**Background**

Fires in underground car parks, tunnels and warehouses put crews at risk from heat, explosion and collapse. Municipal and works fire brigades need a radio-controlled tracked robot that drags a charged hose to the fire and fights it with a water cannon. They order one or two at a time and maintain them in their own workshops with common tools.

**Goals**

- Deliver 40 L/s at 0.8 MPa at the nozzle, throw a jet at least 50 m, and change between jet and fog by remote control.
- Aim 25° to each side of straight ahead, and from level up to 70°, without moving the vehicle.
- Drag 30 m of charged DN80 hose over level concrete, about 900 N, at 1 m/s or more.
- Climb a 25° ramp with the hose still dry, and a 120 mm kerb.
- Work for two hours, a quarter of that time driving with the charged hose.
- Stop and hold on the ramp if radio or power fails. The crew must then be able to move the robot and re-aim the cannon by hand.

**Constraints**

- The inlet has a G3 thread for a DN80 hose coupling. The pump gives up to 12 bar. A snagged hose may pull the inlet backwards with 2.5 kN.
- To reach basements the robot rides in a lift with an 800 mm doorway and a car 1,400 mm deep.
- It stands no more than 950 mm high in any position of the cannon, to fit its vehicle locker, and weighs at most 300 kg for the tail lift.
- Enclosures meet IP65.
- It works for 30 minutes under 10 kW/m² of radiant heat.
- Volume is 100 a year. Cost to make should stay under €13,000.

**Design reasoning**

## What the water and the hose do to the vehicle

At 0.8 MPa water leaves at √(2 × 800,000 / 1,000) = 40 m/s. The recoil is 40 kg/s × 40 m/s = 1.6 kN.

I estimate 220 kg, but check traction at 250 kg until one is weighed. Rolling resistance is taken as 8% of weight.

- Hose on the level: 900 + 196 = 1.1 kN.
- 25° ramp: 2,452 N × sin 25° = 1,037 N, plus about 180 N rolling and 140 N of dry hose, so 1.35 kN.
- Snagged hose: 2.5 kN, a strength case only.

## Main choices

| Question | Chosen | Alternative | Why it loses |
|---|---|---|---|
| Water through the swivels | Side ports, worm wheel on the closed end | Straight through | A 73 mm pipe through an 88 mm wheel leaves 5 mm under the teeth for screws |
| Track motors | Lengthwise, right-angle reducers | Crosswise | 96 + 140 + 38 = 274 mm of reducer, motor and brake; half the hull is 228 mm |
| Hose inlet | High, behind the cannon | Low, along the deck | The pipe would cross the cover over the control board |
| Hull | Welded sheet | Cast aluminium | Tooling spread over 100 a year works against the cost aim |

The high inlet has a price: the hose pulls 612 mm above ground.

## Standing still under recoil

Four sprung wheels a side carry the robot, with longer arms at both ends for a base of 518 mm. Each spring is compressed 4.5 mm at 80 N/mm, which gives about 340 N at the wheel for weight and track tension.

Take the centre of mass at the middle of that base. The charged hose makes 900 × 0.612 = 551 N·m against 2,158 × 0.259 = 559 N·m at 220 kg, so nearly all the weight moves to the rearmost wheels and the robot leans back. A level jet, 435 mm up, makes 696 N·m. The robot then sits back on its sprockets, which normally ride 20 mm clear. They lie 421 mm behind the centre, good for 909 N·m, so it doesn't tip while the hose lies slack. With it taut, 696 + 551 = 1,247 N·m would tip it, so the controller keeps the nozzle at 30° or more until the robot has backed up and slackened the hose. At 30° jet and hose make 603 + 551 = 1,154 N·m, while the jet's downward 800 N, 720 mm ahead of the sprockets, helps the weight to hold 909 + 576 = 1,485 N·m. Together they need a grip of (1,386 + 900) / (2,158 + 800) = 0.77, so on smoother ground the robot slides back until the hose slackens. How far the robot must back up is to be tested.

The front wheel is unsprung and overhung. An 8 mm gusset ties the inner end of its boss to the floor.

## Track drives

A 1 kW motor gives 3.2 N·m × 25 × 0.9 = 72 N·m; I rate it at 70 N·m, with 140 N·m for a minute. The reducer is good for 180 N·m. At 95.5 mm pitch radius, two tracks pull 1,466 N rated. Ten teeth of 60 mm pitch at 120 rpm give 1.2 m/s.

The shaft has two 6207 bearings in its own housing, so the reducer carries no track pull. At peak torque, 1,466 N net on one sprocket puts 1,466 × 81 / 42.5 = 2.8 kN on the outer bearing, far enough below its rating to leave room for the track's own tension.

Spring-applied brakes could hold 10 × 25 = 250 N·m per sprocket, but the reducer is good for only 180 N·m. The 25° ramp needs 50 N·m and the level jet 76 N·m.

## A cannon that recoil doesn't turn

The jet passes through both axes, so the aiming drives see weight and friction, not recoil. Both axes use the same swivel, gear case and 44:1 worm gear, so one drawing of each serves twice.

| Axis | Motor × 44 × 0.42 | Need | Speed |
|---|---|---|---|
| Slew | 3.4 N·m: 63 N·m, rated 60 | Seal and ball friction, to be tested | 24°/s |
| Elevation | 4.5 N·m: 83 N·m, rated 80 | About 15 kg × 0.25 m: 37 N·m, plus friction | 10°/s |

The worm's lead is under 5°, so it locks itself and needs no brake. A level jet loads the slew swivel's upper ball row with 800 + 1,600 × 90 / 94 = 2.3 kN. The balls are polyamide-imide, which doesn't rust; their strength and creep under this load must still be worked out.

Vanes straighten the stream. A cone-shaped baffle leaves a ring of 1,080 mm². A sleeve with 25 mm of travel gathers the water into a jet; drawn back, its teeth break the cone into fog. A 400 N actuator moves it.

A snagged hose makes 2.5 kN × 0.379 m = 947 N·m at the pedestal. A fin and foot behind the riser turn this into a 3.7 kN couple over 259 mm.

## Materials and processes

| Pieces | Material | Process and what it asks |
|---|---|---|
| Hull walls, deck, post and pedestal pads, arms | S355 | Laser, some bends; welded, so tapped pads replace thick walls |
| Belly, bow, tail | S235 | Laser, bent or rolled; one radius each |
| Hood, shield, side plates | S235, 2 and 3 mm | Laser, bends; hand-side edges broken |
| Damper posts, pivot pins, stub axles | C45 | Turned from hexagon bar; the foot is the spanner face |
| Drive shaft, worm | 42CrMo4 | Turned, seats ground |
| Sprocket | 450 HB plate | Laser; flat profile |
| Wheels, drive housings, nozzle | 6061 | Turned; the nozzle is anodised |
| Gear cases | 6061 | Milled; worm bore cut right through |
| Swivels, branches | 304 | Turned, milled; races ground after all welds but one, which lies far from them |
| Worm wheel | Bronze | Gear maker; throated |
| Rollers | Acetal | Turned |
| Gaskets | EPDM foam | Laser-cut sheet |

Bought: tracks, dampers, motors, brakes, reducers, gearmotors, actuator, battery, most electronics, pipe bends and hose coupling.

## Wiring, water and heat

The 48 V, 50 Ah battery lies low and forward. The isolator's cables run along the right wall of the sealed bay, and the control board's cables to the bow along the left. The cannon's trunk cable passes a gland to a junction box with plugs. Leads above the deck run in fire sleeve, and cooling water runs in braided PTFE tubes.

Six sprinklers of 5 L/min wet hood and shield: 0.5 kg/s, warmed by 40 K, takes up 84 kW. At 10 kW/m² an exposed face of 0.6 m² receives 6 kW, so coverage matters more than flow.

## Assembly and service

Weld and paint the hull. Fit drives, arms, wheels and tracks, then battery and electronics tray, and close the deck. The cannon comes as one unit on its pedestal, followed by shield, hood, hose coupling and side plates.

The hood comes off once the hose coupling is unscrewed, its six screws are out, and its plugs and water coupler are parted. The control board comes out through its own cover with the cannon in place. Each track has its own jack screw. Screws, nuts and stub axles take ordinary keys and spanners, up to 50 mm for the axles' feet; whether a brigade's workshop can do every repair is to be tested.

## Check against the brief

- **40 L/s at 0.8 MPa:** to be tested. The baffle's ring passes it, but it takes about 1.0 MPa at the inlet. A 12 bar pump then leaves 0.2 MPa for the hose, about what 30 m of DN80 loses at this flow. That leaves no margin, so both losses must be worked out before release, and the waterway widened if they are higher. Throw: to be tested.
- **Jet to fog by remote:** the actuator covers the sleeve's full 25 mm; its force under flow and the fog are to be tested.
- **Aim:** elevation met, 0 to 80°, with the hose slack. On a taut hose it is missed below 30°, since the robot must back up first. Level, jet and hose would need a grip of 2,500 / 2,158 = 1.16, more than tracks have on concrete, so the buyer must be asked whether backing up will do. Slew missed at low angles: 30° each way, but only 15° below 12° of elevation, where the nozzle lies between the tracks. Only the controller keeps it off them. To clear the tracks, 417 mm high, the 134 mm sleeve needs its axis at 417 + 67 = 484 mm or more, 49 mm up; the height limit allows it, but hood and recoil moment must be worked out again.
- **Hose drag and speed:** met by calculation, 1.1 of 1.47 kN, at 1.2 m/s.
- **25° ramp:** met by calculation on dry concrete, 1.35 of 1.47 kN rated and 2.9 kN for a minute, with a grip of 0.53; a wet ramp is to be tested. **120 mm kerb:** to be tested.
- **Two hours:** met by calculation. Half an hour at 1.75 kW plus 0.24 kW throughout takes 1.36 of 2.4 kWh.
- **Hold after a failure:** met by calculation. A squeeze handle for the brakes, meant for the kit but not yet in the model, and hand knobs on the worms serve a dead robot; the effort, and the reach to the brakes' couplers and the worms under the hood, are to be tested. With the controller dead nothing keeps the nozzle up, so the crew must slacken the hose before they turn it below 30°. On the ramp a freed robot pulls downhill with 1,037 − 180 = 857 N and would run away from a latched release, so nothing latches. The handle's two sheathed cables, 3 m long, screw onto spring-return couplers in the deck, and the brakes close when it is let go. The sheaths have lengthwise wires and are fixed at both ends, so they take the pull, and a robot that rolls away can't pull the brakes open. Uphill it takes 1,037 + 180 = 1.2 kN, too much to push by hand, so the kit also needs a winch.
- **G3 inlet:** met. **12 bar and 2.5 kN:** to be tested.
- **Lift:** met, 699 mm wide and 1,225 mm long with the nozzle level.
- **Height:** met, 835 mm at 80°.
- **Mass:** met by estimate, 220 kg, and still met at 250 kg.
- **IP65 and radiant heat:** to be tested.
- **Cost:** not costed; it must be worked out against the €13,000 before release. The sheet hull, shared swivels and catalogue drives serve it.

Weak spots, open until the buyer has agreed to them: a level jet at full flow needs a grip of 0.74 at 220 kg, or 0.65 at 250 kg, so on slippery ground the pump must be held to 0.6 MPa, which misses 40 L/s there unless the tracks get more grip. Pulling on a snagged hose with 1.5 to 1.8 kN, depending on final mass and balance, would lift the bow, so the tilt sensor on the control board cuts the drives back first. Clearance is 52 mm under the hull's floor and only 30 mm beside the tracks. The battery comes out only with the cannon off. The robot has no grips to carry it by: in the side plates they would be 13 mm deep, too shallow, and someone would try and drop it. With the hood off, slings hold at the tow eyes and idler beam.

Open points, not yet in the model that follows:

- Holding up its release, since the aim is missed without it: the higher elevation axis.
- Holding it up too, since the crew can't move a dead robot up the ramp without them: the brakes' squeeze handle and the winch, both for the kit.

design.py (build123d, millimetres) builds the pieces and their assembly, and ends with product, the parts list, where each made piece names the folder of its shop programs. Its other words: bodies: what moves as one, the first standing still; joins: how the copies of a body hold; joints: a tree, each at 0 in the pose drawn; stops: copies that meet at the end of a range; loops: pins that close a linkage; couples: gears, screws, belts and cables; rolls: how it runs on the floor; springs: their two ends; cables: drawn only; order: each copy with the way it comes from, and how far; show: about six seconds of the product at work; along: threaded on before the wire is fixed; yearly: how many are made in a year; spec: the ratings, loads, sizes and flows of such a product; drives: what moves each axis; tools: tool points with their payload. Part 1 of 4:

FILE: design.py
"""Tracked firefighting robot with a water cannon. x points to the rear, y to the robot's right."""

import math
from collections import defaultdict

from build123d import *


# ---------------------------------------------------------------- sizes
# Rubber track 100 x 60 x 44, and the wheels that it wraps: (x, z) and radius
TRACK_Y, TRACK_W, TRACK_LINKS = 289, 100, 44
LUG_H, CARCASS_T, CORD_DEPTH = 8, 12, 5.5
TRACK_T = LUG_H + CARCASS_T
HORN_H, HORN_T, HORN_Y, WINDOW_L, WINDOW_W = 14, 8, 12, 32, 14
SPROCKET, SPROCKET_R = Vector(490, 130), 90
IDLER, IDLER_R = Vector(-495, 315), 82
FRONT_WHEEL, WHEEL_R = Vector(-300, 90), 50  # it and the sprocket ride 20 over the ground: the eight sprung wheels carry the robot

# Running gear
WHEEL_W, GROOVE_W, TYRE_T, WHEEL_CORE_D = 76, 36, 8, 64
WHEEL_BEARING = (20, 47, 14)  # 6204-2RS
WHEEL_WASHER = (17, 28, 2.5)  # ISO 7092: it carries the nut over the corner of the bearing's inner ring
AXLE_D, AXLE_STUD_L, PIN_D, ARM_PIN_D, POST_D, PIVOT_D = 26, 22.5, 10, 17, 22, 20
AXLE_HEX, PIVOT_HEX, POST_HEX, STANDOFF_HEX, RELIEF_W = 50, 40, 30, 22, 3.15  # their feet, across the flats
STUD_L, PILOT_D, PILOT_L = 27, 20, 6  # the root of a pivot pin or front axle
PIVOTS = (Vector(-88, 83), Vector(226, 83))
ARM_WHEEL, ARM_EYE = Vector(78, -13), Vector(40, 66)  # from the pivot, with the robot standing
LONG_ARM_WHEEL, LONG_ARM_DAMPER = Vector(102, -13), 141  # first and last arm: a sprung base of 518 against recoil and hose; their dampers' angle
ARM_OFFSET, ARM_T = 41, 8  # from the track's middle
ARM_HUB_D, ARM_HUB_SEAT, ARM_AXLE_SEAT, ARM_PIN_SEAT, ARM_HUB_END, BUSH_D = 36, 32, 20, 12, 50.8, 24
DAMPER_L, DAMPER_DROOP, DAMPER_BUMP, DAMPER_ANGLE, DAMPER_OFFSET, EYE_W = 104, 4, 18, 131, 19, 14
SPRING_D, SPRING_WIRE, SPRING_COILS, SPRING_FITTED, SPRING_FREE = 34, 5.5, 7, 64, 68.5  # 80 N/mm: 340 N at each wheel, for weight and track tension
POST_PAD, PISTON_Z, PISTON_T = (92, 38, 15), 42, 6
ROLLER_R, STANDOFF_D, STANDOFF_STUD_L = 25, 14, 17
ROLLER_U, STANDOFF_U, RAMP_STANDOFF_UP = (-539, -170), (-902, -281), 163  # along the upper run, and up the ramp
SLOT_AHEAD, SLOT_BEHIND = 8, 28
BLOCK, LUG, LUG_BEHIND, SLIDE_H, SLIDE_T = (40, 40, 15), (40, 34, 15), 57, 54, 10
BEAM_AHEAD, BEAM_D, BEAM_WALL, BEAM_PLAY = 53, 40, 3, 3

# Side plates
PLATE_Y, PLATE_T, PLATE_REAR_R, PLATE_FRONT_R = 342, 3, 100, 95
PLATE_TOE, PLATE_TOE_R = Vector(-330, 36), 6
SMALL_SCREWS = (Vector(-542, 283), Vector(-380, 295), Vector(26, 108), Vector(148, 220))

# Hull
HULL_HALF, HULL_T, HULL_BEND_R = 228, 4, 5
WALL_Y = HULL_HALF + HULL_T
WALL_INSET, WALL_BOTTOM, TAIL_R = 10, 49, 78
NOSE_R, NOSE_Z, FOREDECK_L = 40, 246, 60  # low between the tracks
FLANGE_H, EAR_H, EAR_W, FLANGE_U = 20, 36, 28, (-780, -66)
DECK_T, HATCH_X, HATCH, SERVICE_X, SERVICE = 8, 70, (740, 330), 326, (190, 190)
LID_T, LID_LAP, LID_SCREW_OUT, LIMITER_D = 3, 21, 11, 10
GASKET_T, FOAM_T, GASKET_GAP = 3, 4, 2.5  # rubber and foam, free, and both as fitted
CROSSMEMBER, CROSSMEMBER_X = (25, 12), (-281, 99, 410)
# The row of fittings on the deck: y, and a thread of 1.5 pitch. All the leads to the hood but the stop button's are unplugged here
PORT_X, PORTS = -365, {"aerial left": (-185, 12), "trunk": (-125, 20), "charge": (-65, 20), "hood": (45, 16), "aerial right": (95, 12)}
PAD, PAD_X, PAD_SCREW_Y = (56, 38, 10), (-174, -2, 140), 200
ISOLATOR_Y, STANDPIPE_Y = 150, -5  # in the row of fittings
STANDPIPE_D, STANDPIPE_H, STANDPIPE_SPIGOT, STANDPIPE_BORE = 22, 60, 17, 10.5
STOP_PORT, RELEASE_AT = Vector(475, 60), Vector(-300, 205)  # the stop button's own plug, far from the fire; a brake's hand release
SCUPPER, SCUPPER_X, SCUPPER_SILL = (50, 20), (-468, -250, 70), 3  # in both walls; their sills lie under the deck's face
AXLE_BOSS, STANDOFF_BOSS, BOSS_SINK = (35, 26, 41, 30), (22, 15, 32, 20), 0.5  # outside, spigot, length, depth of thread
GUSSET_Y, GUSSET_T, GUSSET_LAP, GUSSET_SNIPE, GUSSET_GAP = 203, 8, 20, 6, 0.2  # under each front axle's boss; it laps the crossmember
TOW_EYE, TOW_EYE_Y, TOW_EYE_D, TOW_EYE_HOLE, TOW_EYE_T = Vector(490, 226), 150, 38, 18, 10  # under the hood's ledge
SHIELD_TOP, SHIELD_FOOT, SHIELD_W, SHIELD_NOTCH = Vector(-348, 366), (20, 56), 440, (32, 78)  # the foot is measured along the foredeck
SHIELD_SCREW_U, SHIELD_SCREW_Y, SHIELD_SPRINKLER = 36, (-150, -50, 50, 150), (88, 100)

# Hood. Places on its cheeks are (along the upper run from the sprocket, up the cheek).
HOOD_T, HOOD_BEND_R, HOOD_LEAN = 2, 2.5, 18
ROOF_FRONT, ROOF_REAR = Vector(-169, 525), Vector(367, 478)
HOOD_TOE_U, LEDGE_U, HOOD_EDGE_H, LEDGE_H = -858, -49, 112, 128
ROOF_SLOT_W, ROOF_SLOT_END = 146, 342  # the coupling passes through it
PORT_RIM, PORT_TOP_W, PORT_TAPER = 10, 232, 40  # the cannon's opening
HOOD_SCREWS = ((-685, 22), (-382, 22), (-80, 22))
SEAM_U, SEAM_W, SEAM_LAND, SEAM_LANDS = -434, 1, 8, (8, 100, 188)  # each cheek is butt-welded from two panels; three lands set the root gap
SADDLE_SCREWS = ((-645, 146), (-415, 174))
SPRINKLERS = ((-608, 45), (-211, 198))
LAMP_AT, SOCKET_AT = (-324, 107), (-480, 46)
STOP_AT = (-180, 110)  # on the right cheek
AERIAL_BACK, AERIAL_Y, AERIAL_H = 28, 142, 230

# Track drive
DRIVE_BEARING, DRIVE_SEAL = (35, 72, 17), (35, 52, 7)  # 6207-2RS; DIN 3760 AS
HOUSING_Y, HOUSING_L, HOUSING_D, HOUSING_FLANGE_D, HOUSING_FLANGE_T = 192, 80, 108, 150, 8
HOUSING_BOLT_R, REDUCER_BOLT_R, DRIVE_PAD_D, DRIVE_PAD_T = 65, 45, 160, 10
BEARING_Z, SEAL_Z, HOUSING_RING_Z, REDUCER_BOLT_Z = (7.5, 50), 72, 45, 70  # from the housing's inner face
SHAFT_IN_D, SHAFT_IN_L, SHAFT_OUT_D, HUB_Z, HUB_L, HUB_D, HUB_FLANGE_T, HUB_BOLT_R = 25, 92, 30, 82, 36, 46, 10, 36
END_WASHER_D, END_WASHER_T = 40, 10  # it bridges the hub's bore
KEY_W, KEY_H, KEY_SEAT, KEY_WAY = 8, 7, 4, 3.3  # DIN 6885
IN_KEY, OUT_KEY = (-46, 63), (99.5, 28)  # middle, length
SPROCKET_TEETH, SPROCKET_T, TOOTH_H = 10, 10, 11
REDUCER_SIDE, REDUCER_W, REDUCER_REACH = 104, 96, 112
MOTOR_SIDE, MOTOR_L, MOTOR_BOLT_R, MOTOR_OUTLETS = 110, 140, 65, ((46, 17), (46, -17))
BRAKE_D, BRAKE_L, BRAKE_BOLT_R, LEVER_R, LEVER_ANGLE = 84, 38, 36, 78, 60

# Battery and electrics. A unit is (x, y, half the distance of its screws along x and along y).
BATTERY, BATTERY_X, STRAP_Y, STRAP_W, STRAP_T = (350, 320, 135), -91, 85, 30, 3
BATTERY_PAD, BATTERY_LIFT, CLEAT, CLEAT_PLAY = (330, 30, 6), 4, (300, 30, 3), 1
TRAY_T, MOUNT_Y = 6, (140, 77)
HEAT_BLOCK, HEAT_BLOCK_X, GAP_PAD_T = (68, 300, 10), 152, 2.5
DRIVER, DRIVERS = (44, 96, 110), ((HEAT_BLOCK_X, -106, 28, 36), (HEAT_BLOCK_X, 106, 28, 36))
FAN_AT, CONTACTOR_AT, MINUS_AT = (150, 0, 0, 36), (214, 42, 0, 34), (212, -45, 0, 28)
FUSE_AT, BRANCH_FUSE_AT, RECEIVER_AT, CONVERTER_AT = (272, -42, 0, 20), (272, 0, 22, 0), (274, 49, 0, 30), (364, 0, 0, 40)
BOARD, BOARD_X, BOARD_HOLE_D, SPACER_H = (104, 136, 1.6), 364, 3.2, 40  # over the converter
BOARD_HOLES = ((-48, -64), (-48, 64), (-36, -20), (-36, 20), (48, -64), (48, -10), (40, 31), (48, 64))
# The board's sockets, from its middle
SOCKETS = {"supply": (-45, -50), "hood": (-46, -34), "CAN left": (-46, -19), "CAN right": (-46, -7), "contactor": (-46, 4), "fan": (-46, 14), "radio": (-46, 30),
           "pre-charge": (-45, 50), "brake left": (-30, -63), "brake right": (-30, 63), "trunk": (42, 10), "stop": (-10, -63)}

# Waterway. Bends and reducer: ASME B16.9 butt-weld fittings, short radius, schedule 10.
INLET_X, INLET_D, INLET_BEND_R, CONE_L = 54, 114.3, 101.6, 101.6
PIPE_D, PIPE_WALL, BEND_R, WATER_D, BRANCH_D = 73, 3, 63.5, 65, 80
NIPPLE_COLLAR, NIPPLE_L, HOSE_BORE = 36, 60, 76
INLET_THREAD = (87.9, 2.309)  # G3
COUPLING_D, COUPLING_L, HOSE_END_L = 138, 66, 98
PEDESTAL_T, PEDESTAL_HALF, HEAD_SINK = 15, 211, 7.5
FOOT, FOOT_X, FOOT_HOLES, FIN_T = (100, 90, 8), 150, (74, 62), 8
JUNCTION, JUNCTION_AT = (122, 54, 22), (48, -135, 68, 0)

# Cannon
SLEW_X, ELEVATION, RETURN_DIP = -109, 50, 17
SLEW_SWING, LIFT_RANGE = 30, (0, 80)
# Swivel, the same on both axes; z runs from the middle of its side port
SWIVEL_D, SWIVEL_OUT_D, SWIVEL_TOP, SWIVEL_BASE, SWIVEL_FLANGE_D, SWIVEL_FLANGE_T = 82, 104, 60, -62, 128, 8
RACE_Z, BALL_D, BALLS, RACE_R, BALL_PLAY, RING_Z, DUST_RING_Z, WINDOW_X = 47, 10, 25, 5.2, 0.02, 37, 56.5, 8
SPINDLE_D = 81.4  # 0.3 clear of the seal lands; the balls give 0.15 under the recoil
RELIEF_D, LEAD_IN, LANDS = 83.4, 1.7, ((RING_Z, 4.6), (DUST_RING_Z, 3.6))  # the O-rings stand at 83 and pass ports and races untouched
WHEEL_SEAT_D, WHEEL_SEAT_L, WHEEL_HUB_D, WHEEL_TOP, WHEEL_RIM, MESH_Z, WHEEL_BOLT_R = 30, 14, 64, -68, 18, -83, 24
DOWEL_D, DOWEL_DEPTH, DOWEL_PLAY = 8, 10, 0.2  # pressed into the spindle, with room in the wheel, which only its seat centres
# At 80 N m: 1820 N on the teeth, flanks 330 MPa of the bronze's 425, roots 33 MPa of 92 (DIN 3996)
MODULE, WHEEL_TEETH, WORM_D, PRESSURE_ANGLE, BACKLASH, WORM_CENTRES, WORM_L = 2, 44, 23.7, 20, 0.2, 56, 36
WORM_BEARING, WORM_SEAL, WORM_SHOULDER, WORM_NECK = (15, 32, 9), (10, 22, 7), 42, 18  # 7002 AC, face to face; DIN 3760 AS
WORM_END_D, CAP_BORE, SHIM = 9.9, 14, (26, 31.8, 0.5)  # the end is 9.95 once plated; the shim is peeled to between 0.2 and 1, for 0.03 of end play
CASE_T, CASE_BORE, CASE_HALF, CASE_BARREL_W, CASE_BOLT_R, CASE_BOLTS, CASE_TURN = 50, 98, 58, 52, 58, (35, 145, 215, 325), -40
CASE_FLOOR_T, SPIGOT_RING, RING_SINK = 4, 3.2, 3.2  # an O-ring on a spigot: its place from the flange, and the bore less its groove's root
GEARMOTOR_HOLES, GEARMOTOR_D, GEARMOTOR_L, CAP_D, CAP_BOLT_R, CAP_T = (41, 32), 41, 102, 48, 20.5, 5
TANG_W, TANG_L, TANG_PLAY = 5, 9, 0.2  # the gearmotor's tang, and its room in the worm's slot
KNOB_Z, KNOB_PIN_Z, KNOB_D, KNOB_STEP, KNOB_HEX = -65, -69, 44, 8, 17
# The limit dog's rim leaves one of the two switches at each end of the range; its stem meets the stop in the case's floor OVERRUN later.
DOG_R, DOG_W, DOG_T, DOG_SCREW_R, OVERRUN = 44, 20, 12, (22, 35), 2
STOP_R, SWITCH_ANGLE, SWITCH_LAG, SWITCH_Z, SWITCH_TIP_R, SWITCH_L, GREASE_ANGLE = 31, 11, 1.5, -100, 45, 26, 195
SWITCH_LEAD_D, TIE_Z, TIE_W, TIE_T, TIE_LEADS = 6, 78, 4.6, 0.4, (120, 136)  # a tie round the elevation's gearmotor, and the angles of the leads under it
FEED_PORTS, SPINDLE_FLOOR = ((0, 70), (90, 76), (-90, 76)), -33  # angle and z, for the sprinklers of hood and shield, and the drain
SUMP_Z, SUMP_D = -26, 6  # the swivel's own drain

# Nozzle; z runs along the jet from the elevation axis
NOZZLE_THREAD = (77.9, 3.387)  # 2.5 inch NH
OUTLET_END, COLLAR, COLLAR_D, BARREL_D, BARREL_END = 125, (80, 155), 106, 90, 351
LOCK_GROOVE, THREAD_END, SEAL_BORE_Z, SEAL_BORE_D, OUTLET_RING_Z = (77, 93), 109, 113, 73, 121
VANES_D, VANES_L, STEM_D, BAFFLE_Z, BAFFLE_D, BAFFLE_L = 69, 40, 16, 329, 76, 34
STEM_PILOT_D, STEM_PILOT_L, VANES_HUB_D = 15, 6, 21
SLEEVE, SLEEVE_D, HEAD_Z, HEAD_D, SLEEVE_STROKE = (182, 395), 110, 295, 134, 25
SLEEVE_RING_Z, GUIDE_Z, GUIDE_W, FOG_D, FOG_TEETH = (300, 325), 220, 9, 112, 24
SLEEVE_GLAND = 2.65  # 12% squeeze; the rings are fitted with silicone grease
LOCK_Z, LOCK_D = 86, 73.4  # the set screws that keep the actuator on top
ACTUATOR_X, ACTUATOR_EYES, ACTUATOR_EYE_T, ACTUATOR_POST_D, SPOT_DEPTH = 90, (141, 330), 12, 15, 2

# ISO metric threads: pitch and clearance hole
PITCH = {3: 0.5, 4: 0.7, 5: 0.8, 6: 1, 8: 1.25, 10: 1.5, 12: 1.75, 16: 2}
CLEAR = {3: 3.4, 4: 4.5, 5: 5.5, 6: 6.6, 8: 9, 10: 10.5, 12: 12.5, 16: 16.5, 20: 20.5, 22: 22.5}
CLINCH_HOLE, HOOD_HOLE = 8.7, 7  # for an M6 clinch nut; ISO 273 coarse, between two weldments
PRESS, SLIP, RUN = 0.07, 0.04, 0.1  # on the shaft's diameter
N7, K6 = 0.02, 0.01  # interference of a bearing in its aluminium seat, and on its shaft
EDGE_BREAK = 0.4  # on the cut edges that a hand meets

# ---------------------------------------------------------------- sizes that follow
UP, DOWN = (Align.CENTER, Align.CENTER, Align.MIN), (Align.CENTER, Align.CENTER, Align.MAX)
CUT = Mode.SUBTRACT


def polar(r, angle):
    return Vector(r * math.cos(math.radians(angle)), r * math.sin(math.radians(angle)))


def heading(v):
    return math.degrees(math.atan2(v.Y, v.X))


def tangent(a, ra, b, rb):
    """The outward direction of a belt's straight run from wheel a to wheel b, anticlockwise."""
    return heading(b - a) - math.degrees(math.acos((ra - rb) / (b - a).length))


def on_run(u, h):
    """(x, z) of a place u along the track's upper run and h across it, from the sprocket's axis."""
    return SPROCKET + polar(u, RUN_NORMAL - 90) + polar(h, RUN_NORMAL)


def run_place(p):
    return (p - SPROCKET).dot(polar(1, RUN_NORMAL - 90)), (p - SPROCKET).dot(polar(1, RUN_NORMAL))


def arm_swing(eye):
    """How far an arm turns to both ends of its damper's stroke."""
    a, b = eye.length, DAMPER_TOP.length
    standing, *ends = (math.degrees(math.acos((a * a + b * b - (DAMPER_L + travel)**2) / (2 * a * b))) for travel in (0, DAMPER_DROOP, -DAMPER_BUMP))
    return [standing - end for end in ends]


def ramp_x(r, z):
    """Where a plane parallel to the track's ramp, r from the front wheel's axis, is z high."""
    n = polar(1, RAMP_NORMAL)
    return FRONT_WHEEL.X + (r - (z - FRONT_WHEEL.Y) * n.Y) / n.X


def handed(v, hand):
    return Vector(v.X * hand, v.Y)


def screw_places(unit):
    x, y, dx, dy = unit
    return sorted({(x + i * dx, y + j * dy) for i in (-1, 1) for j in (-1, 1)})


def rim_screws(opening, along, across):
    """Screws round an opening, with so many pitches along and across it."""
    length, width = (size + 2 * LID_SCREW_OUT for size in opening)
    return [(length * (i / along - 0.5), width * (j / across - 0.5)) for i in range(along + 1) for j in range(across + 1) if i in (0, along) or j in (0, across)]


HULL_WHEELS = ((SPROCKET, SPROCKET_R), (IDLER, IDLER_R), (FRONT_WHEEL, WHEEL_R))
TRACK_WHEELS = (*HULL_WHEELS, *((pivot + handed(LONG_ARM_WHEEL, hand), WHEEL_R) for pivot, hand in zip(PIVOTS, (-1, 1))))
RUN_NORMAL = tangent(SPROCKET, SPROCKET_R, IDLER, IDLER_R)
RAMP_NORMAL = tangent(IDLER, IDLER_R, FRONT_WHEEL, WHEEL_R) % 360
RUN_WAY = Vector(polar(1, RUN_NORMAL - 90).X, 0, polar(1, RUN_NORMAL - 90).Y)
NOSE = Vector(ramp_x(WHEEL_R - NOSE_R, NOSE_Z), NOSE_Z)
SHIELD_LINE = [*(NOSE + polar(NOSE_R, RUN_NORMAL) + polar(u, RUN_NORMAL - 90) for u in SHIELD_FOOT), SHIELD_TOP]
JACK_HEIGHT = SLIDE_T + BLOCK[2] / 2
CREASE_H = SPROCKET_R + TRACK_T
DAMPER_TOP = ARM_EYE + polar(DAMPER_L, DAMPER_ANGLE)
ARMS = {"Arm": (ARM_WHEEL, ARM_EYE), "Long arm": (LONG_ARM_WHEEL, DAMPER_TOP - polar(DAMPER_L, LONG_ARM_DAMPER))}
POSTS = [pivot + handed(DAMPER_TOP, hand) for pivot in PIVOTS for hand in (-1, 1)]
ROLLERS = [*(on_run(u, SPROCKET_R - ROLLER_R) for u in ROLLER_U), FRONT_WHEEL + polar(WHEEL_R - ROLLER_R, RAMP_NORMAL) + polar(RAMP_STANDOFF_UP, RAMP_NORMAL - 90)]
STANDOFFS = [*ROLLERS, *(on_run(u, SPROCKET_R - ROLLER_R) for u in STANDOFF_U)]
WALL_OFFSET, BAY_W = TRACK_Y - WALL_Y, PLATE_Y - WALL_Y
AXLE_SEAT_END = 0.5 - WHEEL_BEARING[2]
AXLE_LAND_END = AXLE_SEAT_END - WHEEL_WASHER[2]
FLOOR_Z, DECK_Z = SPROCKET.Y - TAIL_R + HULL_T, SPROCKET.Y + TAIL_R
BAR_Z = FLOOR_Z + CROSSMEMBER[1]
BATTERY_Z = FLOOR_Z + BATTERY_LIFT
STRAP_H = BATTERY_Z + BATTERY[2] - BAR_Z
TRAY_Z = BAR_Z + TRAY_T
MOUNTS = [(x, s * y) for x, y in zip(CROSSMEMBER_X[1:], MOUNT_Y) for s in (-1, 1)]
TRAY_UNITS = {"Fuse holder": FUSE_AT, "Contactor": CONTACTOR_AT, "Minus bar": MINUS_AT, "Converter": CONVERTER_AT, "Receiver": RECEIVER_AT, "Branch fuse": BRANCH_FUSE_AT}
HEAT_SCREWS = [p for unit in (*DRIVERS, FAN_AT) for p in screw_places(unit)]  # through the tray into the heat block
SPACERS = [(BOARD_X + x, y) for x, y in BOARD_HOLES]
LID_SCREWS, SERVICE_SCREWS = rim_screws(HATCH, 7, 3), rim_screws(SERVICE, 2, 2)
HOOD_LINE = [on_run(0, HOOD_EDGE_H), on_run(0, LEDGE_H), on_run(LEDGE_U, LEDGE_H), ROOF_REAR, ROOF_FRONT, on_run(HOOD_TOE_U, HOOD_EDGE_H)]
HOUSING_FLANGE_Z = WALL_Y + DRIVE_PAD_T - HOUSING_Y
PEDESTAL_Z = DECK_Z + PAD[2] + PEDESTAL_T
CASE_BOTTOM = SWIVEL_BASE - CASE_T
CASE_FLOOR = CASE_BOTTOM + CASE_FLOOR_T
RACE_SHIFT = RACE_R - (BALL_D + BALL_PLAY) / 2
SPIGOT_L = CASE_HALF - WORM_SHOULDER - WORM_BEARING[2]
WORM_TOP, TANG_SLOT_W = CASE_HALF + TANG_L - 1, TANG_W + TANG_PLAY
FEED_Z = PEDESTAL_Z - CASE_BOTTOM
FEED_END = INLET_X - BEND_R - SLEW_X
CONE_Z = FEED_Z + BEND_R
INLET_Z = CONE_Z + CONE_L + INLET_BEND_R
TRUNNION = Vector(SLEW_X, FEED_Z + 2 * BEND_R) + polar(2 * BEND_R, 180 + RETURN_DIP)
LEAD_ANGLE = math.degrees(math.asin(MODULE / WORM_D))
WORM_LEAD = math.pi * MODULE / math.cos(math.radians(LEAD_ANGLE))
WHEEL_PITCH_D = WHEEL_TEETH * WORM_LEAD / math.pi
WHEEL_BOTTOM = MESH_Z - WHEEL_RIM / 2
WHEEL_OUT_R, THROAT_R = WHEEL_PITCH_D / 2 + 1.5 * MODULE, WORM_D / 2 - MODULE
STOP_TOP = WHEEL_BOTTOM - 1
WHEEL_BOLTS, WHEEL_DOWELS = ([polar(WHEEL_BOLT_R, CASE_TURN + a) for a in angles] for angles in ((45, 135, 225, 315), (90, 270)))
LIFT_SWING, LIFT_MIDDLE = (LIFT_RANGE[1] - LIFT_RANGE[0]) / 2, sum(LIFT_RANGE) / 2
SWITCH_ANGLES = (-SWITCH_ANGLE, SWITCH_ANGLE)
TIED_LEADS = [polar((GEARMOTOR_D + SWITCH_LEAD_D) / 2, angle) for angle in TIE_LEADS]
SUMP_ANGLE = 270 - LIFT_MIDDLE  # straight down in the middle of the elevation's range
VANES_Z = OUTLET_END + 2
STEM_Z = VANES_Z + VANES_L - STEM_PILOT_L
STEM_L = BAFFLE_Z + STEM_PILOT_L - STEM_Z
POST_FEET = (COLLAR_D / 2 - SPOT_DEPTH, HEAD_D / 2 - SPOT_DEPTH)


# ---------------------------------------------------------------- sketches and features
def turned(*corners):
    """Half section of a turned piece, from corners (diameter, z) or (diameter, z, chamfer)."""
    points = [Vector(c[0] / 2, c[1]) for c in corners]
    outline = []
    for k, (corner, p) in enumerate(zip(corners, points)):
        beside = (points[k - 1], points[(k + 1) % len(points)])
        outline += [p + (q - p).normalized() * corner[2] for q in beside] if len(corner) > 2 else [p]
    with BuildSketch(Plane.XZ) as section:
        Polygon(*outline, align=None)
    return section.sketch


def groove(d, root, middle, width):
    """The corners of a groove, in the order of rising z."""
    return [(d, middle - width / 2), (root, middle - width / 2), (root, middle + width / 2), (d, middle + width / 2)]


def stud(d, shoulder, tip):
    """The corners of a threaded end with its DIN 76 relief, from the shoulder to the axis."""
    root, relief = d - 1.5 * PITCH[d], shoulder + math.copysign(RELIEF_W, tip - shoulder)
    return [(root, shoulder), (root, relief), (d, relief), (d, tip, 0.75 * PITCH[d]), (0, tip)]


def piloted_stud(foot, way):
    """The corners of a plain pilot and the M16 end behind it, from the foot to the axis."""
    shoulder = foot + way * PILOT_L
    return [(PILOT_D - RUN, foot), (PILOT_D - RUN, shoulder, 0.5), *stud(16, shoulder, foot + way * STUD_L)]


def wrapped(wheels, grow=0, plane=Plane.XY):
    """The outline of a belt round wheels (centre, radius), given anticlockwise."""
    runs = [tangent(*wheels[k - 1], *wheels[k]) for k in range(len(wheels))]
    with BuildSketch(plane) as outline:
        with BuildLine():
            for k, (centre, r) in enumerate(wheels):
                Line(wheels[k - 1][0] + polar(wheels[k - 1][1] + grow, runs[k]), centre + polar(r + grow, runs[k]))
                CenterArc(centre, r + grow, runs[k], (runs[(k + 1) % len(runs)] - runs[k]) % 360)
        make_face()
    return outline.sketch


def folded(points, t, r, plane):
    """Section of bent sheet: the points give one face, the sheet lies to its left, r is the inside radius."""
    points = [Vector(p) for p in points]
    ways = [heading(b - a) for a, b in zip(points, points[1:])]
    turns = [(b - a + 180) % 360 - 180 for a, b in zip(ways, ways[1:])]
    left = [p + polar(t / math.cos(math.radians(turn / 2)), way + turn / 2 + 90) for p, way, turn in zip(points, [ways[0], *ways], [0, *turns, 0])]
    with BuildSketch(plane) as section:
        with BuildLine():
            FilletPolyline(*points, radius=[r + t * (turn > 0) for turn in turns])
            FilletPolyline(*left, radius=[r + t * (turn < 0) for turn in turns])
            Line(points[0], left[0])
            Line(points[-1], left[-1])
        make_face()
    return section.sketch


def rolled(centre, r, t, start, end):
    """Side section of rolled plate with the outside radius r."""
    with BuildSketch(Plane.XZ) as section:
        with BuildLine():
            outer, inner = CenterArc(centre, r, start, end - start), CenterArc(centre, r - t, start, end - start)
            Line(outer @ 0, inner @ 0)
            Line(outer @ 1, inner @ 1)
        make_face()
    return section.sketch


def tapped(d, depth):
    """A blind tapped hole at each current place, with its core hole two pitches deeper."""
    Cylinder(d / 2, depth, align=DOWN, mode=CUT)
    Cylinder(round(d - PITCH[d] + 0.01, 1) / 2, depth + 2 * PITCH[d], align=DOWN, mode=CUT)


def key_seat(d, middle, length):
    """The floor of a key's seat on the +x side of a shaft."""
    with BuildSketch(Plane.YZ.offset(d / 2 - KEY_SEAT)) as seat:
        with Locations((0, middle)):
            SlotOverall(length, KEY_W, rotation=90)
    return seat.sketch


def keyway(d):
    """A keyway through a hub, on the +x side of its bore."""
    Box(d / 2 + KEY_WAY, KEY_W, 400, align=(Align.MIN, Align.CENTER, Align.CENTER), mode=CUT)


def panel(a, b):
    """The plane across the robot through the side-view points a and b; its normal is on the left of a to b."""
    way = (b - a).normalized()
    return Plane((a.X, 0, a.Y), x_dir=(way.X, 0, way.Y), z_dir=(-way.Y, 0, way.X))


def radial(r, angle, z):
    """A place on a round piece, with z pointing outward."""
    return Rot(0, 0, angle) * Pos(r, 0, z) * Rot(0, 90, 0)


# ---------------------------------------------------------------- hull
def make_hull_wall_left():
    crease = on_run(FLANGE_U[0], CREASE_H)
    across = Plane((crease.X, -HULL_T, crease.Y), x_dir=(0, 1, 0), z_dir=RUN_WAY)
    flange = Plane(Pos(0, HULL_HALF, 0) * on_cheek(-1, 0, 0, 0))
    with BuildPart() as wall:
        with BuildSketch(Plane.XZ):
            add(wrapped(HULL_WHEELS, TRACK_T - WALL_INSET))
            Rectangle(1400, 2 * WALL_BOTTOM, mode=CUT)
            with Locations(SPROCKET):
                Circle(CREASE_H - WALL_INSET)
                Circle(HOUSING_D / 2 + 1, mode=CUT)
            for places, d in ((POSTS, CLEAR[16]), (STANDOFFS, CLEAR[10]), ((FRONT_WHEEL, *PIVOTS), AXLE_BOSS[1]), (ROLLERS[-1:], STANDOFF_BOSS[1])):
                with Locations(*places):
                    Circle(d / 2, mode=CUT)
            with Locations(*[(x, DECK_Z - SCUPPER_SILL) for x in SCUPPER_X]):
                RectangleRounded(*SCUPPER, SCUPPER_SILL - 0.5, align=(Align.CENTER, Align.MIN), mode=CUT)
            with Locations(IDLER + Vector((SLOT_BEHIND - SLOT_AHEAD) / 2, 0)):
                SlotCenterToCenter(SLOT_AHEAD + SLOT_BEHIND, CLEAR[16], mode=CUT)
        extrude(amount=HULL_T)
        # The top flange leans in like the hood, which lies on it.
        extrude(folded([polar(EAR_H, 90 - HOOD_LEAN), (0, 0), (0, -WALL_INSET - 1)], HULL_T, HULL_BEND_R, across), FLANGE_U[1] - FLANGE_U[0], dir=RUN_WAY)
        with BuildSketch(flange):
            with Locations((FLANGE_U[0] - 1, FLANGE_H)):
                Rectangle(FLANGE_U[1] - FLANGE_U[0], EAR_H, align=Align.MIN)
            with Locations(*HOOD_SCREWS):
                Rectangle(EAR_W, 2 * EAR_H, mode=CUT)
                Circle(CLINCH_HOLE / 2)
        extrude(amount=-HULL_T, mode=CUT)
    return wall.part


def make_hull_wall_right():
    with BuildPart() as wall:
        mirror(make_hull_wall_left(), Plane.XZ)
    return wall.part


def make_belly():
    low = FLOOR_Z - HULL_T
    with BuildPart() as belly:
        extrude(folded([NOSE + polar(NOSE_R, RAMP_NORMAL), (ramp_x(WHEEL_R, low), low), (SPROCKET.X, low)], HULL_T, HULL_BEND_R, Plane.XZ), HULL_HALF, both=True)
    return belly.part


def make_nose():
    """The rolled bow and the foredeck, about the bow's axis."""
    start = polar(NOSE_R, RUN_NORMAL)
    with BuildPart() as nose:
        extrude(rolled((0, 0), NOSE_R, HULL_T, RUN_NORMAL, RAMP_NORMAL), HULL_HALF, both=True)
        with BuildSketch(panel(start, start + polar(1, RUN_NORMAL - 90))):
            Rectangle(FOREDECK_L, 2 * HULL_HALF, align=(Align.MIN, Align.CENTER))
            with Locations(*[(SHIELD_SCREW_U, y) for y in SHIELD_SCREW_Y]):
                Circle(CLINCH_HOLE / 2, mode=CUT)
        extrude(amount=-HULL_T)
    return nose.part


def make_tail():
    with BuildPart() as tail:
        extrude(rolled((0, 0), TAIL_R, HULL_T, -90, 90), HULL_HALF, both=True)
    return tail.part


def make_deck():
    front = ramp_x(WHEEL_R - HULL_T, DECK_Z - DECK_T)
    with BuildPart() as deck:
        with BuildSketch():
            with Locations((front - HATCH_X, 0)):
                Rectangle(SPROCKET.X - front, 2 * HULL_HALF, align=(Align.MIN, Align.CENTER))
            RectangleRounded(*HATCH, 12, mode=CUT)
        extrude(amount=-DECK_T)
        with Locations(*LID_SCREWS):
            Hole(6 / 2)
        for y, d in (*PORTS.values(), (ISOLATOR_Y, CLEAR[22]), (STANDPIPE_Y, STANDPIPE_SPIGOT)):
            with Locations((PORT_X - HATCH_X, y)):
                Hole(d / 2)
        with Locations((RELEASE_AT.X - HATCH_X, 0)), GridLocations(0, 2 * RELEASE_AT.Y, 1, 2):
            Hole(16 / 2)
        with Locations((STOP_PORT.X - HATCH_X, STOP_PORT.Y)):
            Hole(12 / 2)
    return deck.part


def make_standpipe():
    """Welded into the deck, it holds the breather over any water that the scuppers leave."""
    spigot = STANDPIPE_SPIGOT - 0.2
    with BuildPart() as pipe:
        revolve(turned((STANDPIPE_BORE, -6), (spigot, -6, 0.5), (spigot, 0), (STANDPIPE_D, 0), (STANDPIPE_D, STANDPIPE_H, 0.5), (STANDPIPE_BORE, STANDPIPE_H)), Axis.Z)
        with Locations((0, 0, STANDPIPE_H)):
            Cylinder(12 / 2, 13, align=DOWN, mode=CUT)  # M12 x 1.5
    return pipe.part


def wall_boss(sizes, thread, seat=0):
    """Welded tight inside the wall. Its thread is blind, so that no stud pierces the sealed bay; z = 0 is the wall's outer face."""
    d, spigot, length, depth = sizes
    with BuildPart() as boss:
        revolve(turned((0, -length), (d, -length, 3), (d, -HULL_T), (spigot - 0.2, -HULL_T), (spigot - 0.2, -BOSS_SINK, 0.5), (0, -BOSS_SINK)), Axis.Z)
        with Locations((0, 0, -BOSS_SINK)):
            tapped(thread, depth)
            if seat:
                Cylinder(seat / 2, PILOT_L + BOSS_SINK, align=DOWN, mode=CUT)
                Cone(seat / 2, seat / 2 + 0.8, 0.8, align=DOWN, mode=CUT)
    return boss.part


def make_axle_boss():
    return wall_boss(AXLE_BOSS, 16, PILOT_D)


def make_standoff_boss():
    return wall_boss(STANDOFF_BOSS, 10)


def make_axle_gusset():
    """Ties the inner end of the unsprung front wheel's boss to belly and crossmember; fillet-welded from inboard. Drawn in the hull's x and z"""
    top, bar = FRONT_WHEEL.Y, CROSSMEMBER_X[0] - CROSSMEMBER[0] / 2
    with BuildPart() as gusset:
        with BuildSketch() as outline:
            Polygon(*[(ramp_x(WHEEL_R - HULL_T, z), z) for z in (top, FLOOR_Z)], (bar - GUSSET_GAP, FLOOR_Z), (bar - GUSSET_GAP, BAR_Z),
                    (bar + GUSSET_LAP, BAR_Z), (bar + GUSSET_LAP, top), align=None)
            corners = outline.vertices()
            chamfer([*corners.group_by(Axis.Y)[0], corners.sort_by(Axis.X)[0]], GUSSET_SNIPE)  # clear of the belly's bend and the crossmember's weld
            with Locations(FRONT_WHEEL):
                Circle(AXLE_BOSS[0] / 2 + GUSSET_GAP, mode=CUT)
        extrude(amount=GUSSET_T / 2, both=True)
    return gusset.part


def make_tow_eye():
    """For a 1 t shackle. With the hood off, the robot is slung by both eyes and the idler beam. The origin is the tail's axis."""
    eye = TOW_EYE - SPROCKET
    with BuildPart() as lug:
        with BuildSketch():
            with Locations(eye):
                Circle(TOW_EYE_D / 2)
                Rectangle(TOW_EYE_D, TOW_EYE_D, align=(Align.CENTER, Align.MAX))
                Circle(TOW_EYE_HOLE / 2, mode=CUT)
            Circle(TAIL_R, mode=CUT)
            Rectangle(TAIL_R, TAIL_R, align=(Align.MAX, Align.MIN), mode=CUT)
        extrude(amount=TOW_EYE_T / 2, both=True)
    return lug.part


def make_battery_cleat():
    """An angle welded to the belly at each side of the pack; the origin is the middle of its heel."""
    length, leg, t = CLEAT
    with BuildPart() as cleat:
        with BuildSketch(Plane.YZ):
            Rectangle(leg, t, align=Align.MIN)
            Rectangle(t, leg, align=Align.MIN)
        extrude(amount=length / 2, both=True)
    return cleat.part


def make_crossmember():
    with BuildPart() as bar:
        Box(CROSSMEMBER[0], 2 * HULL_HALF, CROSSMEMBER[1], align=DOWN)
        with Locations(*[(0, s * y) for y in (STRAP_Y, *MOUNT_Y) for s in (-1, 1)]):
            Hole(6 / 2)
    return bar.part


def make_post_pad():
    """Welded to wall and deck; two damper posts screw into it. The origin is the middle of its foot."""
    with BuildPart() as pad:
        with BuildSketch():
            Rectangle(*POST_PAD[:2], align=(Align.CENTER, Align.MIN))
            with Locations((0, POST_PAD[1])):
                Circle(15, mode=CUT)  # room for a standoff's nut
        extrude(amount=POST_PAD[2] / 2, both=True)
        with Locations((0, POSTS[0].Y - DECK_Z)), GridLocations(2 * abs(DAMPER_TOP.X), 0, 2, 1):
            Hole(16 / 2)
    return pad.part


def make_pedestal_pad():
    """The deck under it stays whole."""
    with BuildPart() as pad:
        Box(*PAD, align=UP)
        with Locations((0, PAD_SCREW_Y - HULL_HALF + PAD[1] / 2)):
            Hole(8 / 2)
    return pad.part


def make_drive_pad():
    with BuildPart() as pad:
        revolve(turned((HOUSING_D, 0), (DRIVE_PAD_D, 0), (DRIVE_PAD_D, DRIVE_PAD_T), (HOUSING_D, DRIVE_PAD_T, 1)), Axis.Z)
        with PolarLocations(HOUSING_BOLT_R, 6):
            Hole(8 / 2)
    return pad.part


def cover_outline(opening, screws, hole):
    with BuildSketch() as outline:
        RectangleRounded(*[size + 2 * LID_LAP for size in opening], LID_LAP - LID_SCREW_OUT)
        with Locations(*screws):
            Circle(hole / 2, mode=CUT)
    return outline.sketch


def make_lid():
    with BuildPart() as lid:
        with BuildSketch():
            add(cover_outline(HATCH, LID_SCREWS, CLEAR[6]))
            with Locations((SERVICE_X - HATCH_X, 0)):
                RectangleRounded(*SERVICE, 12, mode=CUT)
                with Locations(*SERVICE_SCREWS):
                    Circle(CLINCH_HOLE / 2, mode=CUT)
        extrude(amount=LID_T)
    return lid.part


def make_service_cover():
    """Board, receiver and both fuses lie under it, and come out while the cannon stays on."""
    with BuildPart() as cover:
        extrude(cover_outline(SERVICE, SERVICE_SCREWS, CLEAR[6]), LID_T)
    return cover.part


def hatch_gasket(opening, screws):
    with BuildPart() as gasket:
        with BuildSketch():
            add(cover_outline(opening, screws, LIMITER_D - 0.4))  # the holes grip the limiters
            RectangleRounded(*opening, 12, mode=CUT)
        extrude(amount=FOAM_T)
    return gasket.part


def make_lid_gasket():
    return hatch_gasket(HATCH, LID_SCREWS)


def make_service_gasket():
    return hatch_gasket(SERVICE, SERVICE_SCREWS)


def make_battery_strap():
    half, high = BATTERY[0] / 2, STRAP_H
    screw = CROSSMEMBER_X[1] - BATTERY_X
    with BuildPart() as strap:
        extrude(folded([(-screw - 11, 0), (-half, 0), (-half, high), (half, high), (half, 0), (screw + 11, 0)], STRAP_T, STRAP_T, Plane.XZ), STRAP_W / 2, both=True)
        with GridLocations(2 * screw, 0, 2, 1):
            Hole(CLEAR[6] / 2)
    return strap.part


def make_battery_pad():
    with BuildPart() as pad:
        Box(*BATTERY_PAD, align=UP)
    return pad.part


def make_tray():
    """Carries the electrics; its tongue lies between the motors."""
    half = [(116, 0), (116, 116), (86, 116), (86, 158), (190, 158), (190, 85), (434, 85), (434, 0)]
    with BuildPart() as tray:
        with BuildSketch() as outline:
            Polygon(*[(x, -y) for x, y in half[1:-1]], *half[-2:0:-1], align=None)
            fillet(outline.vertices(), 5)
        extrude(amount=-TRAY_T)
        with Locations(*MOUNTS):
            Hole(CLEAR[6] / 2)
        with Locations(*[p for unit in TRAY_UNITS.values() for p in screw_places(unit)]):
            Hole(4 / 2)
        with Locations(*HEAT_SCREWS):
            Hole(CLEAR[4] / 2)
        with Locations(*SPACERS):
            Hole(3 / 2)
    return tray.part


def make_heat_block():
    """Under the drivers; a gap pad passes their heat on to the belly, which the water from the sprinklers wets."""
    with BuildPart() as block:
        with BuildSketch():
            RectangleRounded(*HEAT_BLOCK[:2], 4)
        extrude(amount=-HEAT_BLOCK[2])
        with Locations(*[(x - HEAT_BLOCK_X, y) for x, y in HEAT_SCREWS]):
            Hole(4 / 2)
    return block.part


def make_control_board():
    with BuildPart() as board:
        Box(*BOARD, align=UP)
        with Locations(*BOARD_HOLES):
            Hole(BOARD_HOLE_D / 2)
    return board.part


# ---------------------------------------------------------------- hood and side plates
def on_cheek(s, u, v, out=HOOD_T):
    """A place on the hood's left (s = -1) or right cheek, z outward; out is the height over its inner face."""
    lean = math.radians(HOOD_LEAN)
    p, n = on_run(u, CREASE_H + v * math.cos(lean)), polar(math.sin(lean), RUN_NORMAL)
    return Location(Plane((p.X, s * (WALL_Y - v * math.sin(lean)), p.Y), x_dir=RUN_WAY, z_dir=(n.X, s * math.cos(lean), n.Y))) * Pos(0, 0, out)


def hood_half_width(p):
    return WALL_Y - (run_place(p)[1] - CREASE_H) * math.tan(math.radians(HOOD_LEAN))


def make_hood_top():
    """Front slope, roof, rear slope, ledge and lip in one strip, which lies between the cheeks."""
    roof, front = panel(ROOF_FRONT, ROOF_REAR), panel(HOOD_LINE[-1], ROOF_FRONT)
    slope = (ROOF_FRONT - HOOD_LINE[-1]).length
    with BuildPart() as top:
        extrude(folded(HOOD_LINE, HOOD_T, HOOD_BEND_R, Plane.XZ), WALL_Y, both=True)
        for b, a in zip(HOOD_LINE, HOOD_LINE[1:]):
            # Each panel's edges taper with the cheeks, and run straight through the bends.
            length, wa, wb = (b - a).length, hood_half_width(a), hood_half_width(b)
            step = 5 * (wb - wa) / length
            edge = [(-3, wa - 2), (5, wa - 2), (5, wa + step), (length - 5, wb - step), (length - 5, wb - 2), (length + 3, wb - 2)]
            with BuildSketch(panel(a, b)):
                Polygon(*edge, (length + 3, WALL_Y + 5), (-3, WALL_Y + 5), align=None)
                mirror(about=Plane.XZ)
            extrude(amount=2 * HOOD_T, both=True, mode=CUT)
        with BuildSketch(front):
            toe, brow = (hood_half_width(p) - PORT_RIM for p in (HOOD_LINE[-1], ROOF_FRONT))
            Polygon((-1, 0), (slope + 3, 0), (slope + 3, PORT_TOP_W / 2), (slope - 10, PORT_TOP_W / 2),
                    (slope - PORT_TAPER, brow + (toe - brow) * PORT_TAPER / slope), (-1, toe), align=None)
            mirror(about=Plane.XZ)
        extrude(amount=3 * HOOD_T, both=True, mode=CUT)
        with BuildSketch(roof):
            Polygon((0, 0), (PORT_TAPER, 0), (PORT_TAPER, ROOF_SLOT_W / 2), (10, PORT_TOP_W / 2), (0, PORT_TOP_W / 2), align=None)
            with Locations((AERIAL_BACK, AERIAL_Y)):
                Circle(CLEAR[12] / 2)
            mirror(about=Plane.XZ)
            with Locations((ROOF_SLOT_END, 0)):
                SlotOverall(ROOF_SLOT_END + ROOF_SLOT_W / 2, ROOF_SLOT_W, align=(Align.MAX, Align.CENTER))
        extrude(amount=3 * HOOD_T, both=True, mode=CUT)
    return top.part


def cheek(end, *fittings):
    """The front (end = -1) or rear panel of a cheek; fittings: (place, size) of what only this side has."""
    with BuildPart() as side:
        with BuildSketch():
            Polygon(*[(u, (h - CREASE_H) / math.cos(math.radians(HOOD_LEAN))) for u, h in map(run_place, HOOD_LINE)], align=None)
        extrude(amount=HOOD_T)
        for *places, size in ((*SADDLE_SCREWS, 5), (*SPRINKLERS, 12), (LAMP_AT, 20), *fittings):
            with Locations(*places):
                Hole(CLEAR[size] / 2)
        with Locations(*HOOD_SCREWS):
            Hole(HOOD_HOLE / 2)
        split(bisect_by=Plane((SEAM_U + end * SEAM_W / 2, 0, 0), z_dir=(end, 0, 0)))
        if end < 0:
            with Locations(*[(SEAM_U, v) for v in SEAM_LANDS]):
                Box(SEAM_W, SEAM_LAND, HOOD_T, align=UP)
    return side.part


def make_hood_cheek_left():
    return cheek(1)


def make_hood_cheek_right():
    return cheek(1, (STOP_AT, 22))


def make_front_cheek_left():
    return cheek(-1, (SOCKET_AT, 20))


def make_front_cheek_right():
    return cheek(-1)


def shield_screws():
    """Their places on the foredeck's face."""
    return [Location(panel(*SHIELD_LINE[:2])) * Pos(SHIELD_SCREW_U - SHIELD_FOOT[0], y) for y in SHIELD_SCREW_Y]


def shield_sprinklers():
    return [Location(panel(*SHIELD_LINE[1:])) * Pos(SHIELD_SPRINKLER[0], s * SHIELD_SPRINKLER[1], HOOD_T) for s in (-1, 1)]


def make_heat_shield():
    """Closes the bow up to the level nozzle and roofs the deck's fittings; its two sprinklers throw a curtain of water before the cannon's port"""
    with BuildPart() as shield:
        extrude(folded(SHIELD_LINE, HOOD_T, HOOD_BEND_R, Plane.XZ), SHIELD_W / 2, both=True)
        with BuildSketch(panel(*SHIELD_LINE[1:])), GridLocations(0, SHIELD_W, 1, 2):
            RectangleRounded(2 * SHIELD_NOTCH[1], 2 * SHIELD_NOTCH[0], 6)  # room for the jack screws
        extrude(amount=FOREDECK_L, both=True, mode=CUT)
        for places, d in ((shield_screws(), HOOD_HOLE), (shield_sprinklers(), CLEAR[12])):
            with Locations(*places):
                Cylinder(d / 2, 4 * HOOD_T, mode=CUT)
    return shield.part


def make_side_plate():
    with BuildPart() as plate:
        with BuildSketch():
            add(wrapped(((SPROCKET, PLATE_REAR_R), (IDLER, PLATE_FRONT_R), (PLATE_TOE, PLATE_TOE_R))))
        extrude(amount=PLATE_T / 2, both=True)
        with Locations(*STANDOFFS, *PIVOTS):
            Hole(CLEAR[8] / 2)
        with Locations(*SMALL_SCREWS):
            Hole(5 / 2)
    return plate.part

# ---------------------------------------------------------------- running gear
def wheel_bore(face):
    """A wheel's bore from the face at -z to that at +z: two bearings between a DIN 472 circlip and a shoulder."""
    d, w = WHEEL_BEARING[1] - N7, WHEEL_BEARING[2]
    return [(d, -face, 1), *groove(d, 49.5, -w - 0.925, 1.85), (d, w), (d - 6, w), (d - 6, face, 0.5)]


def twin_rim(d, core):
    """The outside of a wheel that straddles the track's horns, from +z to -z."""
    return [(d, WHEEL_W / 2, 1), *groove(d, core, 0, GROOVE_W)[::-1], (d, -WHEEL_W / 2, 1)]


def make_road_wheel():
    with BuildPart() as wheel:
        revolve(turned(*wheel_bore(WHEEL_W / 2), *twin_rim(2 * (WHEEL_R - TYRE_T), WHEEL_CORE_D)), Axis.Z)
    return wheel.part


def make_tyre():
    with BuildPart() as tyre:
        Cylinder(WHEEL_R, (WHEEL_W - GROOVE_W) / 2 - 1)
        fillet(tyre.edges().filter_by(GeomType.CIRCLE), 2)
        Hole(WHEEL_R - TYRE_T)
    return tyre.part


def make_idler():
    core, web = 2 * (IDLER_R - HORN_H - 3), 21
    dish = core - 16
    with BuildPart() as idler:
        revolve(turned((dish, -WHEEL_W / 2, 1), (dish, -web, 2), *wheel_bore(web), (dish, web, 2), (dish, WHEEL_W / 2, 1), *twin_rim(2 * IDLER_R, core)), Axis.Z)
    return idler.part


def make_upper_roller():
    """Runs on a standoff, under the upper run and where a step meets the ramp; its sleeve reaches to the side plate."""
    end = PLATE_Y - TRACK_Y - 0.5
    with BuildPart() as roller:
        revolve(turned((STANDOFF_D, -WHEEL_W / 2, 0.5), (STANDOFF_D, end, 0.5), (20, end, 0.5), (20, WHEEL_W / 2), *twin_rim(2 * ROLLER_R, 20)), Axis.Z)
    return roller.part


def axle_end():
    """Thread, the land that centres the washer, bearing seat and shoulder of a wheel's axle; z = 0 is the track's middle."""
    d, w, land = WHEEL_BEARING[0] + K6, WHEEL_BEARING[2], WHEEL_WASHER[0] - 2 * RUN
    return [*stud(16, AXLE_LAND_END, AXLE_LAND_END - AXLE_STUD_L)[::-1], (land, AXLE_LAND_END, 0.5), (land, AXLE_SEAT_END),
            (d, AXLE_SEAT_END, 0.5), (d, w), (AXLE_D, w, 0.5)]


def make_arm_axle():
    back = ARM_OFFSET + ARM_T
    with BuildPart() as axle:
        revolve(turned(*axle_end(), (AXLE_D, ARM_OFFSET), (ARM_AXLE_SEAT - 0.2, ARM_OFFSET), (ARM_AXLE_SEAT - 0.2, back, 1), (0, back)), Axis.Z)
    return axle.part


def stub_axle(root):
    with BuildPart() as axle:
        revolve(turned(*axle_end(), (AXLE_D, WALL_OFFSET - 8, 3), (2 * AXLE_HEX, WALL_OFFSET - 8), (2 * AXLE_HEX, WALL_OFFSET), *root), Axis.Z)
        extrude(hexagon(AXLE_HEX), 120, both=True, mode=Mode.INTERSECT)
    return axle.part


def make_front_axle():
    return stub_axle(piloted_stud(WALL_OFFSET, 1))


def make_idler_axle():
    return stub_axle(stud(16, WALL_OFFSET, WALL_OFFSET + HULL_T + SLIDE_T + BLOCK[2] + 22))


def make_tension_block():
    """One for each track: its own jack screw pushes it along the slide plate, and the axle's nut clamps it."""
    with BuildPart() as block:
        with BuildSketch():
            RectangleRounded(*BLOCK[:2], 4)
        extrude(amount=BLOCK[2])
        Hole(CLEAR[16] / 2)
    return block.part


def make_slide_plate():
    """Welded inside the wall round the idler's slot, it leads the moment of the track's pull into the idler beam. The origin is the idler's axis."""
    with BuildPart() as plate:
        with BuildSketch():
            with Locations((-BEAM_AHEAD, 0)):
                Rectangle(BEAM_AHEAD + LUG_BEHIND, SLIDE_H, align=(Align.MIN, Align.CENTER))
                Circle(BEAM_D / 2 + SLIDE_T + 1)
                Circle(BEAM_D / 2 + 0.2, mode=CUT)
            with Locations(((SLOT_BEHIND - SLOT_AHEAD) / 2, 0)):
                SlotCenterToCenter(SLOT_AHEAD + SLOT_BEHIND, CLEAR[16] + 1, mode=CUT)
        extrude(amount=SLIDE_T)
    return plate.part


def make_idler_beam():
    """Part of the hull: its ends float in the slide plates until these lie on the walls, and are then welded. A sling goes round it."""
    return ring(BEAM_D - 2 * BEAM_WALL, BEAM_D, 2 * (HULL_HALF - BEAM_PLAY))


def make_tension_lug():
    with BuildPart() as lug:
        with Locations((0, LUG[1] / 2 - JACK_HEIGHT)):
            Box(*LUG, align=UP)
        Hole(8 / 2)
    return lug.part


def arm_plate(wheel, eye):
    with BuildPart() as arm:
        extrude(wrapped(((Vector(0, 0), 24), (wheel, 19), (eye, 14))), ARM_T / 2, both=True)
        for place, d in (((0, 0), ARM_HUB_SEAT), (wheel, ARM_AXLE_SEAT), (eye, ARM_PIN_SEAT)):
            with Locations(place):
                Hole(d / 2)
    return arm.part


def make_arm():
    return arm_plate(*ARMS["Arm"])


def make_long_arm():
    return arm_plate(*ARMS["Long arm"])


def make_arm_hub():
    with BuildPart() as hub:
        revolve(turned((BUSH_D, 2), (ARM_HUB_D, 2), (ARM_HUB_D, ARM_OFFSET), (ARM_HUB_SEAT - 0.2, ARM_OFFSET),
                       (ARM_HUB_SEAT - 0.2, ARM_HUB_END, 0.5), (BUSH_D, ARM_HUB_END, 0.5)), Axis.Z)
    return hub.part


def make_arm_bush():
    end = PLATE_Y - TRACK_Y - 0.2
    with BuildPart() as bush:
        revolve(turned((PIVOT_D, 0.1, 0.4), (BUSH_D + PRESS, 0.1, 0.5), (BUSH_D + PRESS, ARM_HUB_END), (31, ARM_HUB_END), (31, end, 0.4), (PIVOT_D, end, 0.5)), Axis.Z)
    return bush.part


def eye_seat(shoulder):
    """The end of a pin that carries a damper's eye and a DIN 6799 clip, from its shoulder to the axis."""
    clip = shoulder + EYE_W + 0.2
    return [(PIN_D - RUN, shoulder), *groove(PIN_D - RUN, 8, clip + 0.55, 1.1), (PIN_D - RUN, clip + 4, 0.5), (0, clip + 4)]


def make_arm_pin():
    """z = 0 is the arm's inner face."""
    shoulder = ARM_OFFSET - DAMPER_OFFSET - EYE_W / 2 - 0.1
    with BuildPart() as pin:
        revolve(turned((0, -ARM_T), (ARM_PIN_SEAT - 0.2, -ARM_T, 1), (ARM_PIN_SEAT - 0.2, 0), (ARM_PIN_D, 0), (ARM_PIN_D, shoulder, 0.5), *eye_seat(shoulder)), Axis.Z)
    return pin.part


def damper_post(offset):
    """Turned from hexagon bar; z = 0 is the hull's wall."""
    shoulder = WALL_OFFSET + offset - EYE_W / 2 - 0.1
    with BuildPart() as post:
        revolve(turned(*stud(16, 0, -HULL_T - POST_PAD[2])[::-1], (2 * POST_HEX, 0), (2 * POST_HEX, 8), (POST_D, 8, 3), (POST_D, shoulder, 0.5), *eye_seat(shoulder)), Axis.Z)
        extrude(hexagon(POST_HEX), 120, both=True, mode=Mode.INTERSECT)
    return post.part


def make_damper_post_short():
    return damper_post(-DAMPER_OFFSET)


def make_damper_post_long():
    return damper_post(DAMPER_OFFSET)


def make_standoff():
    shoulder = WALL_OFFSET - WHEEL_W / 2 - 0.5
    with BuildPart() as standoff:
        revolve(turned(*stud(10, 0, -STANDOFF_STUD_L)[::-1], (2 * STANDOFF_HEX, 0), (2 * STANDOFF_HEX, 6), (20, 6), (20, shoulder, 0.5), (STANDOFF_D - 2 * RUN, shoulder),
                       (STANDOFF_D - 2 * RUN, BAY_W, 0.5), (0, BAY_W)), Axis.Z)
        extrude(hexagon(STANDOFF_HEX), 120, both=True, mode=Mode.INTERSECT)
        with Locations((0, 0, BAY_W)):
            tapped(8, 16)
    return standoff.part


def make_pivot_pin():
    """Carries two arms, and the side plate on its end."""
    foot, d = BAY_W - 2 * (PLATE_Y - TRACK_Y), PIVOT_D - RUN - PRESS  # the bushes close by their interference
    with BuildPart() as pin:
        revolve(turned(*piloted_stud(0, -1)[::-1], (2 * PIVOT_HEX, 0), (2 * PIVOT_HEX, foot), (d, foot), (d, BAY_W, 1), (0, BAY_W)), Axis.Z)
        extrude(hexagon(PIVOT_HEX), 120, both=True, mode=Mode.INTERSECT)
        with Locations((0, 0, BAY_W)):
            tapped(8, 16)
    return pin.part


def make_spring():
    return ring(SPRING_D - 2 * SPRING_WIRE, SPRING_D, SPRING_FITTED)


# ---------------------------------------------------------------- track drive
def make_drive_housing():
    bore, width = DRIVE_BEARING[1] - N7, DRIVE_BEARING[2]
    pilot, flange, shoulder = HOUSING_D - RUN, HOUSING_FLANGE_Z + HOUSING_FLANGE_T, BEARING_Z[1] + width
    with BuildPart() as housing:
        revolve(turned((bore, 0, 1), (pilot, 0, 1), *groove(pilot, HOUSING_D - 4.8, HOUSING_RING_Z, 4.15), (pilot, HOUSING_FLANGE_Z),
                       (HOUSING_FLANGE_D - 2, HOUSING_FLANGE_Z, 0.5), (HOUSING_FLANGE_D - 2, flange, 0.5), (pilot, flange), (pilot, REDUCER_BOLT_Z, 0.5),
                       (70, REDUCER_BOLT_Z), (70, HOUSING_L, 1), (DRIVE_SEAL[1], HOUSING_L, 1), (DRIVE_SEAL[1], SEAL_Z), (44, SEAL_Z), (44, shoulder + 2), (bore - 8, shoulder + 2),
                       (bore - 8, shoulder), (bore, shoulder), *groove(bore, 75, BEARING_Z[0] - 1.325, 2.65)[::-1]), Axis.Z)
        with PolarLocations(HOUSING_BOLT_R, 6):
            Hole(CLEAR[8] / 2)
        with PolarLocations(REDUCER_BOLT_R, 4, 45):
            Hole(CLEAR[8] / 2)  # the reducer is drawn on from outside the hull
    return housing.part
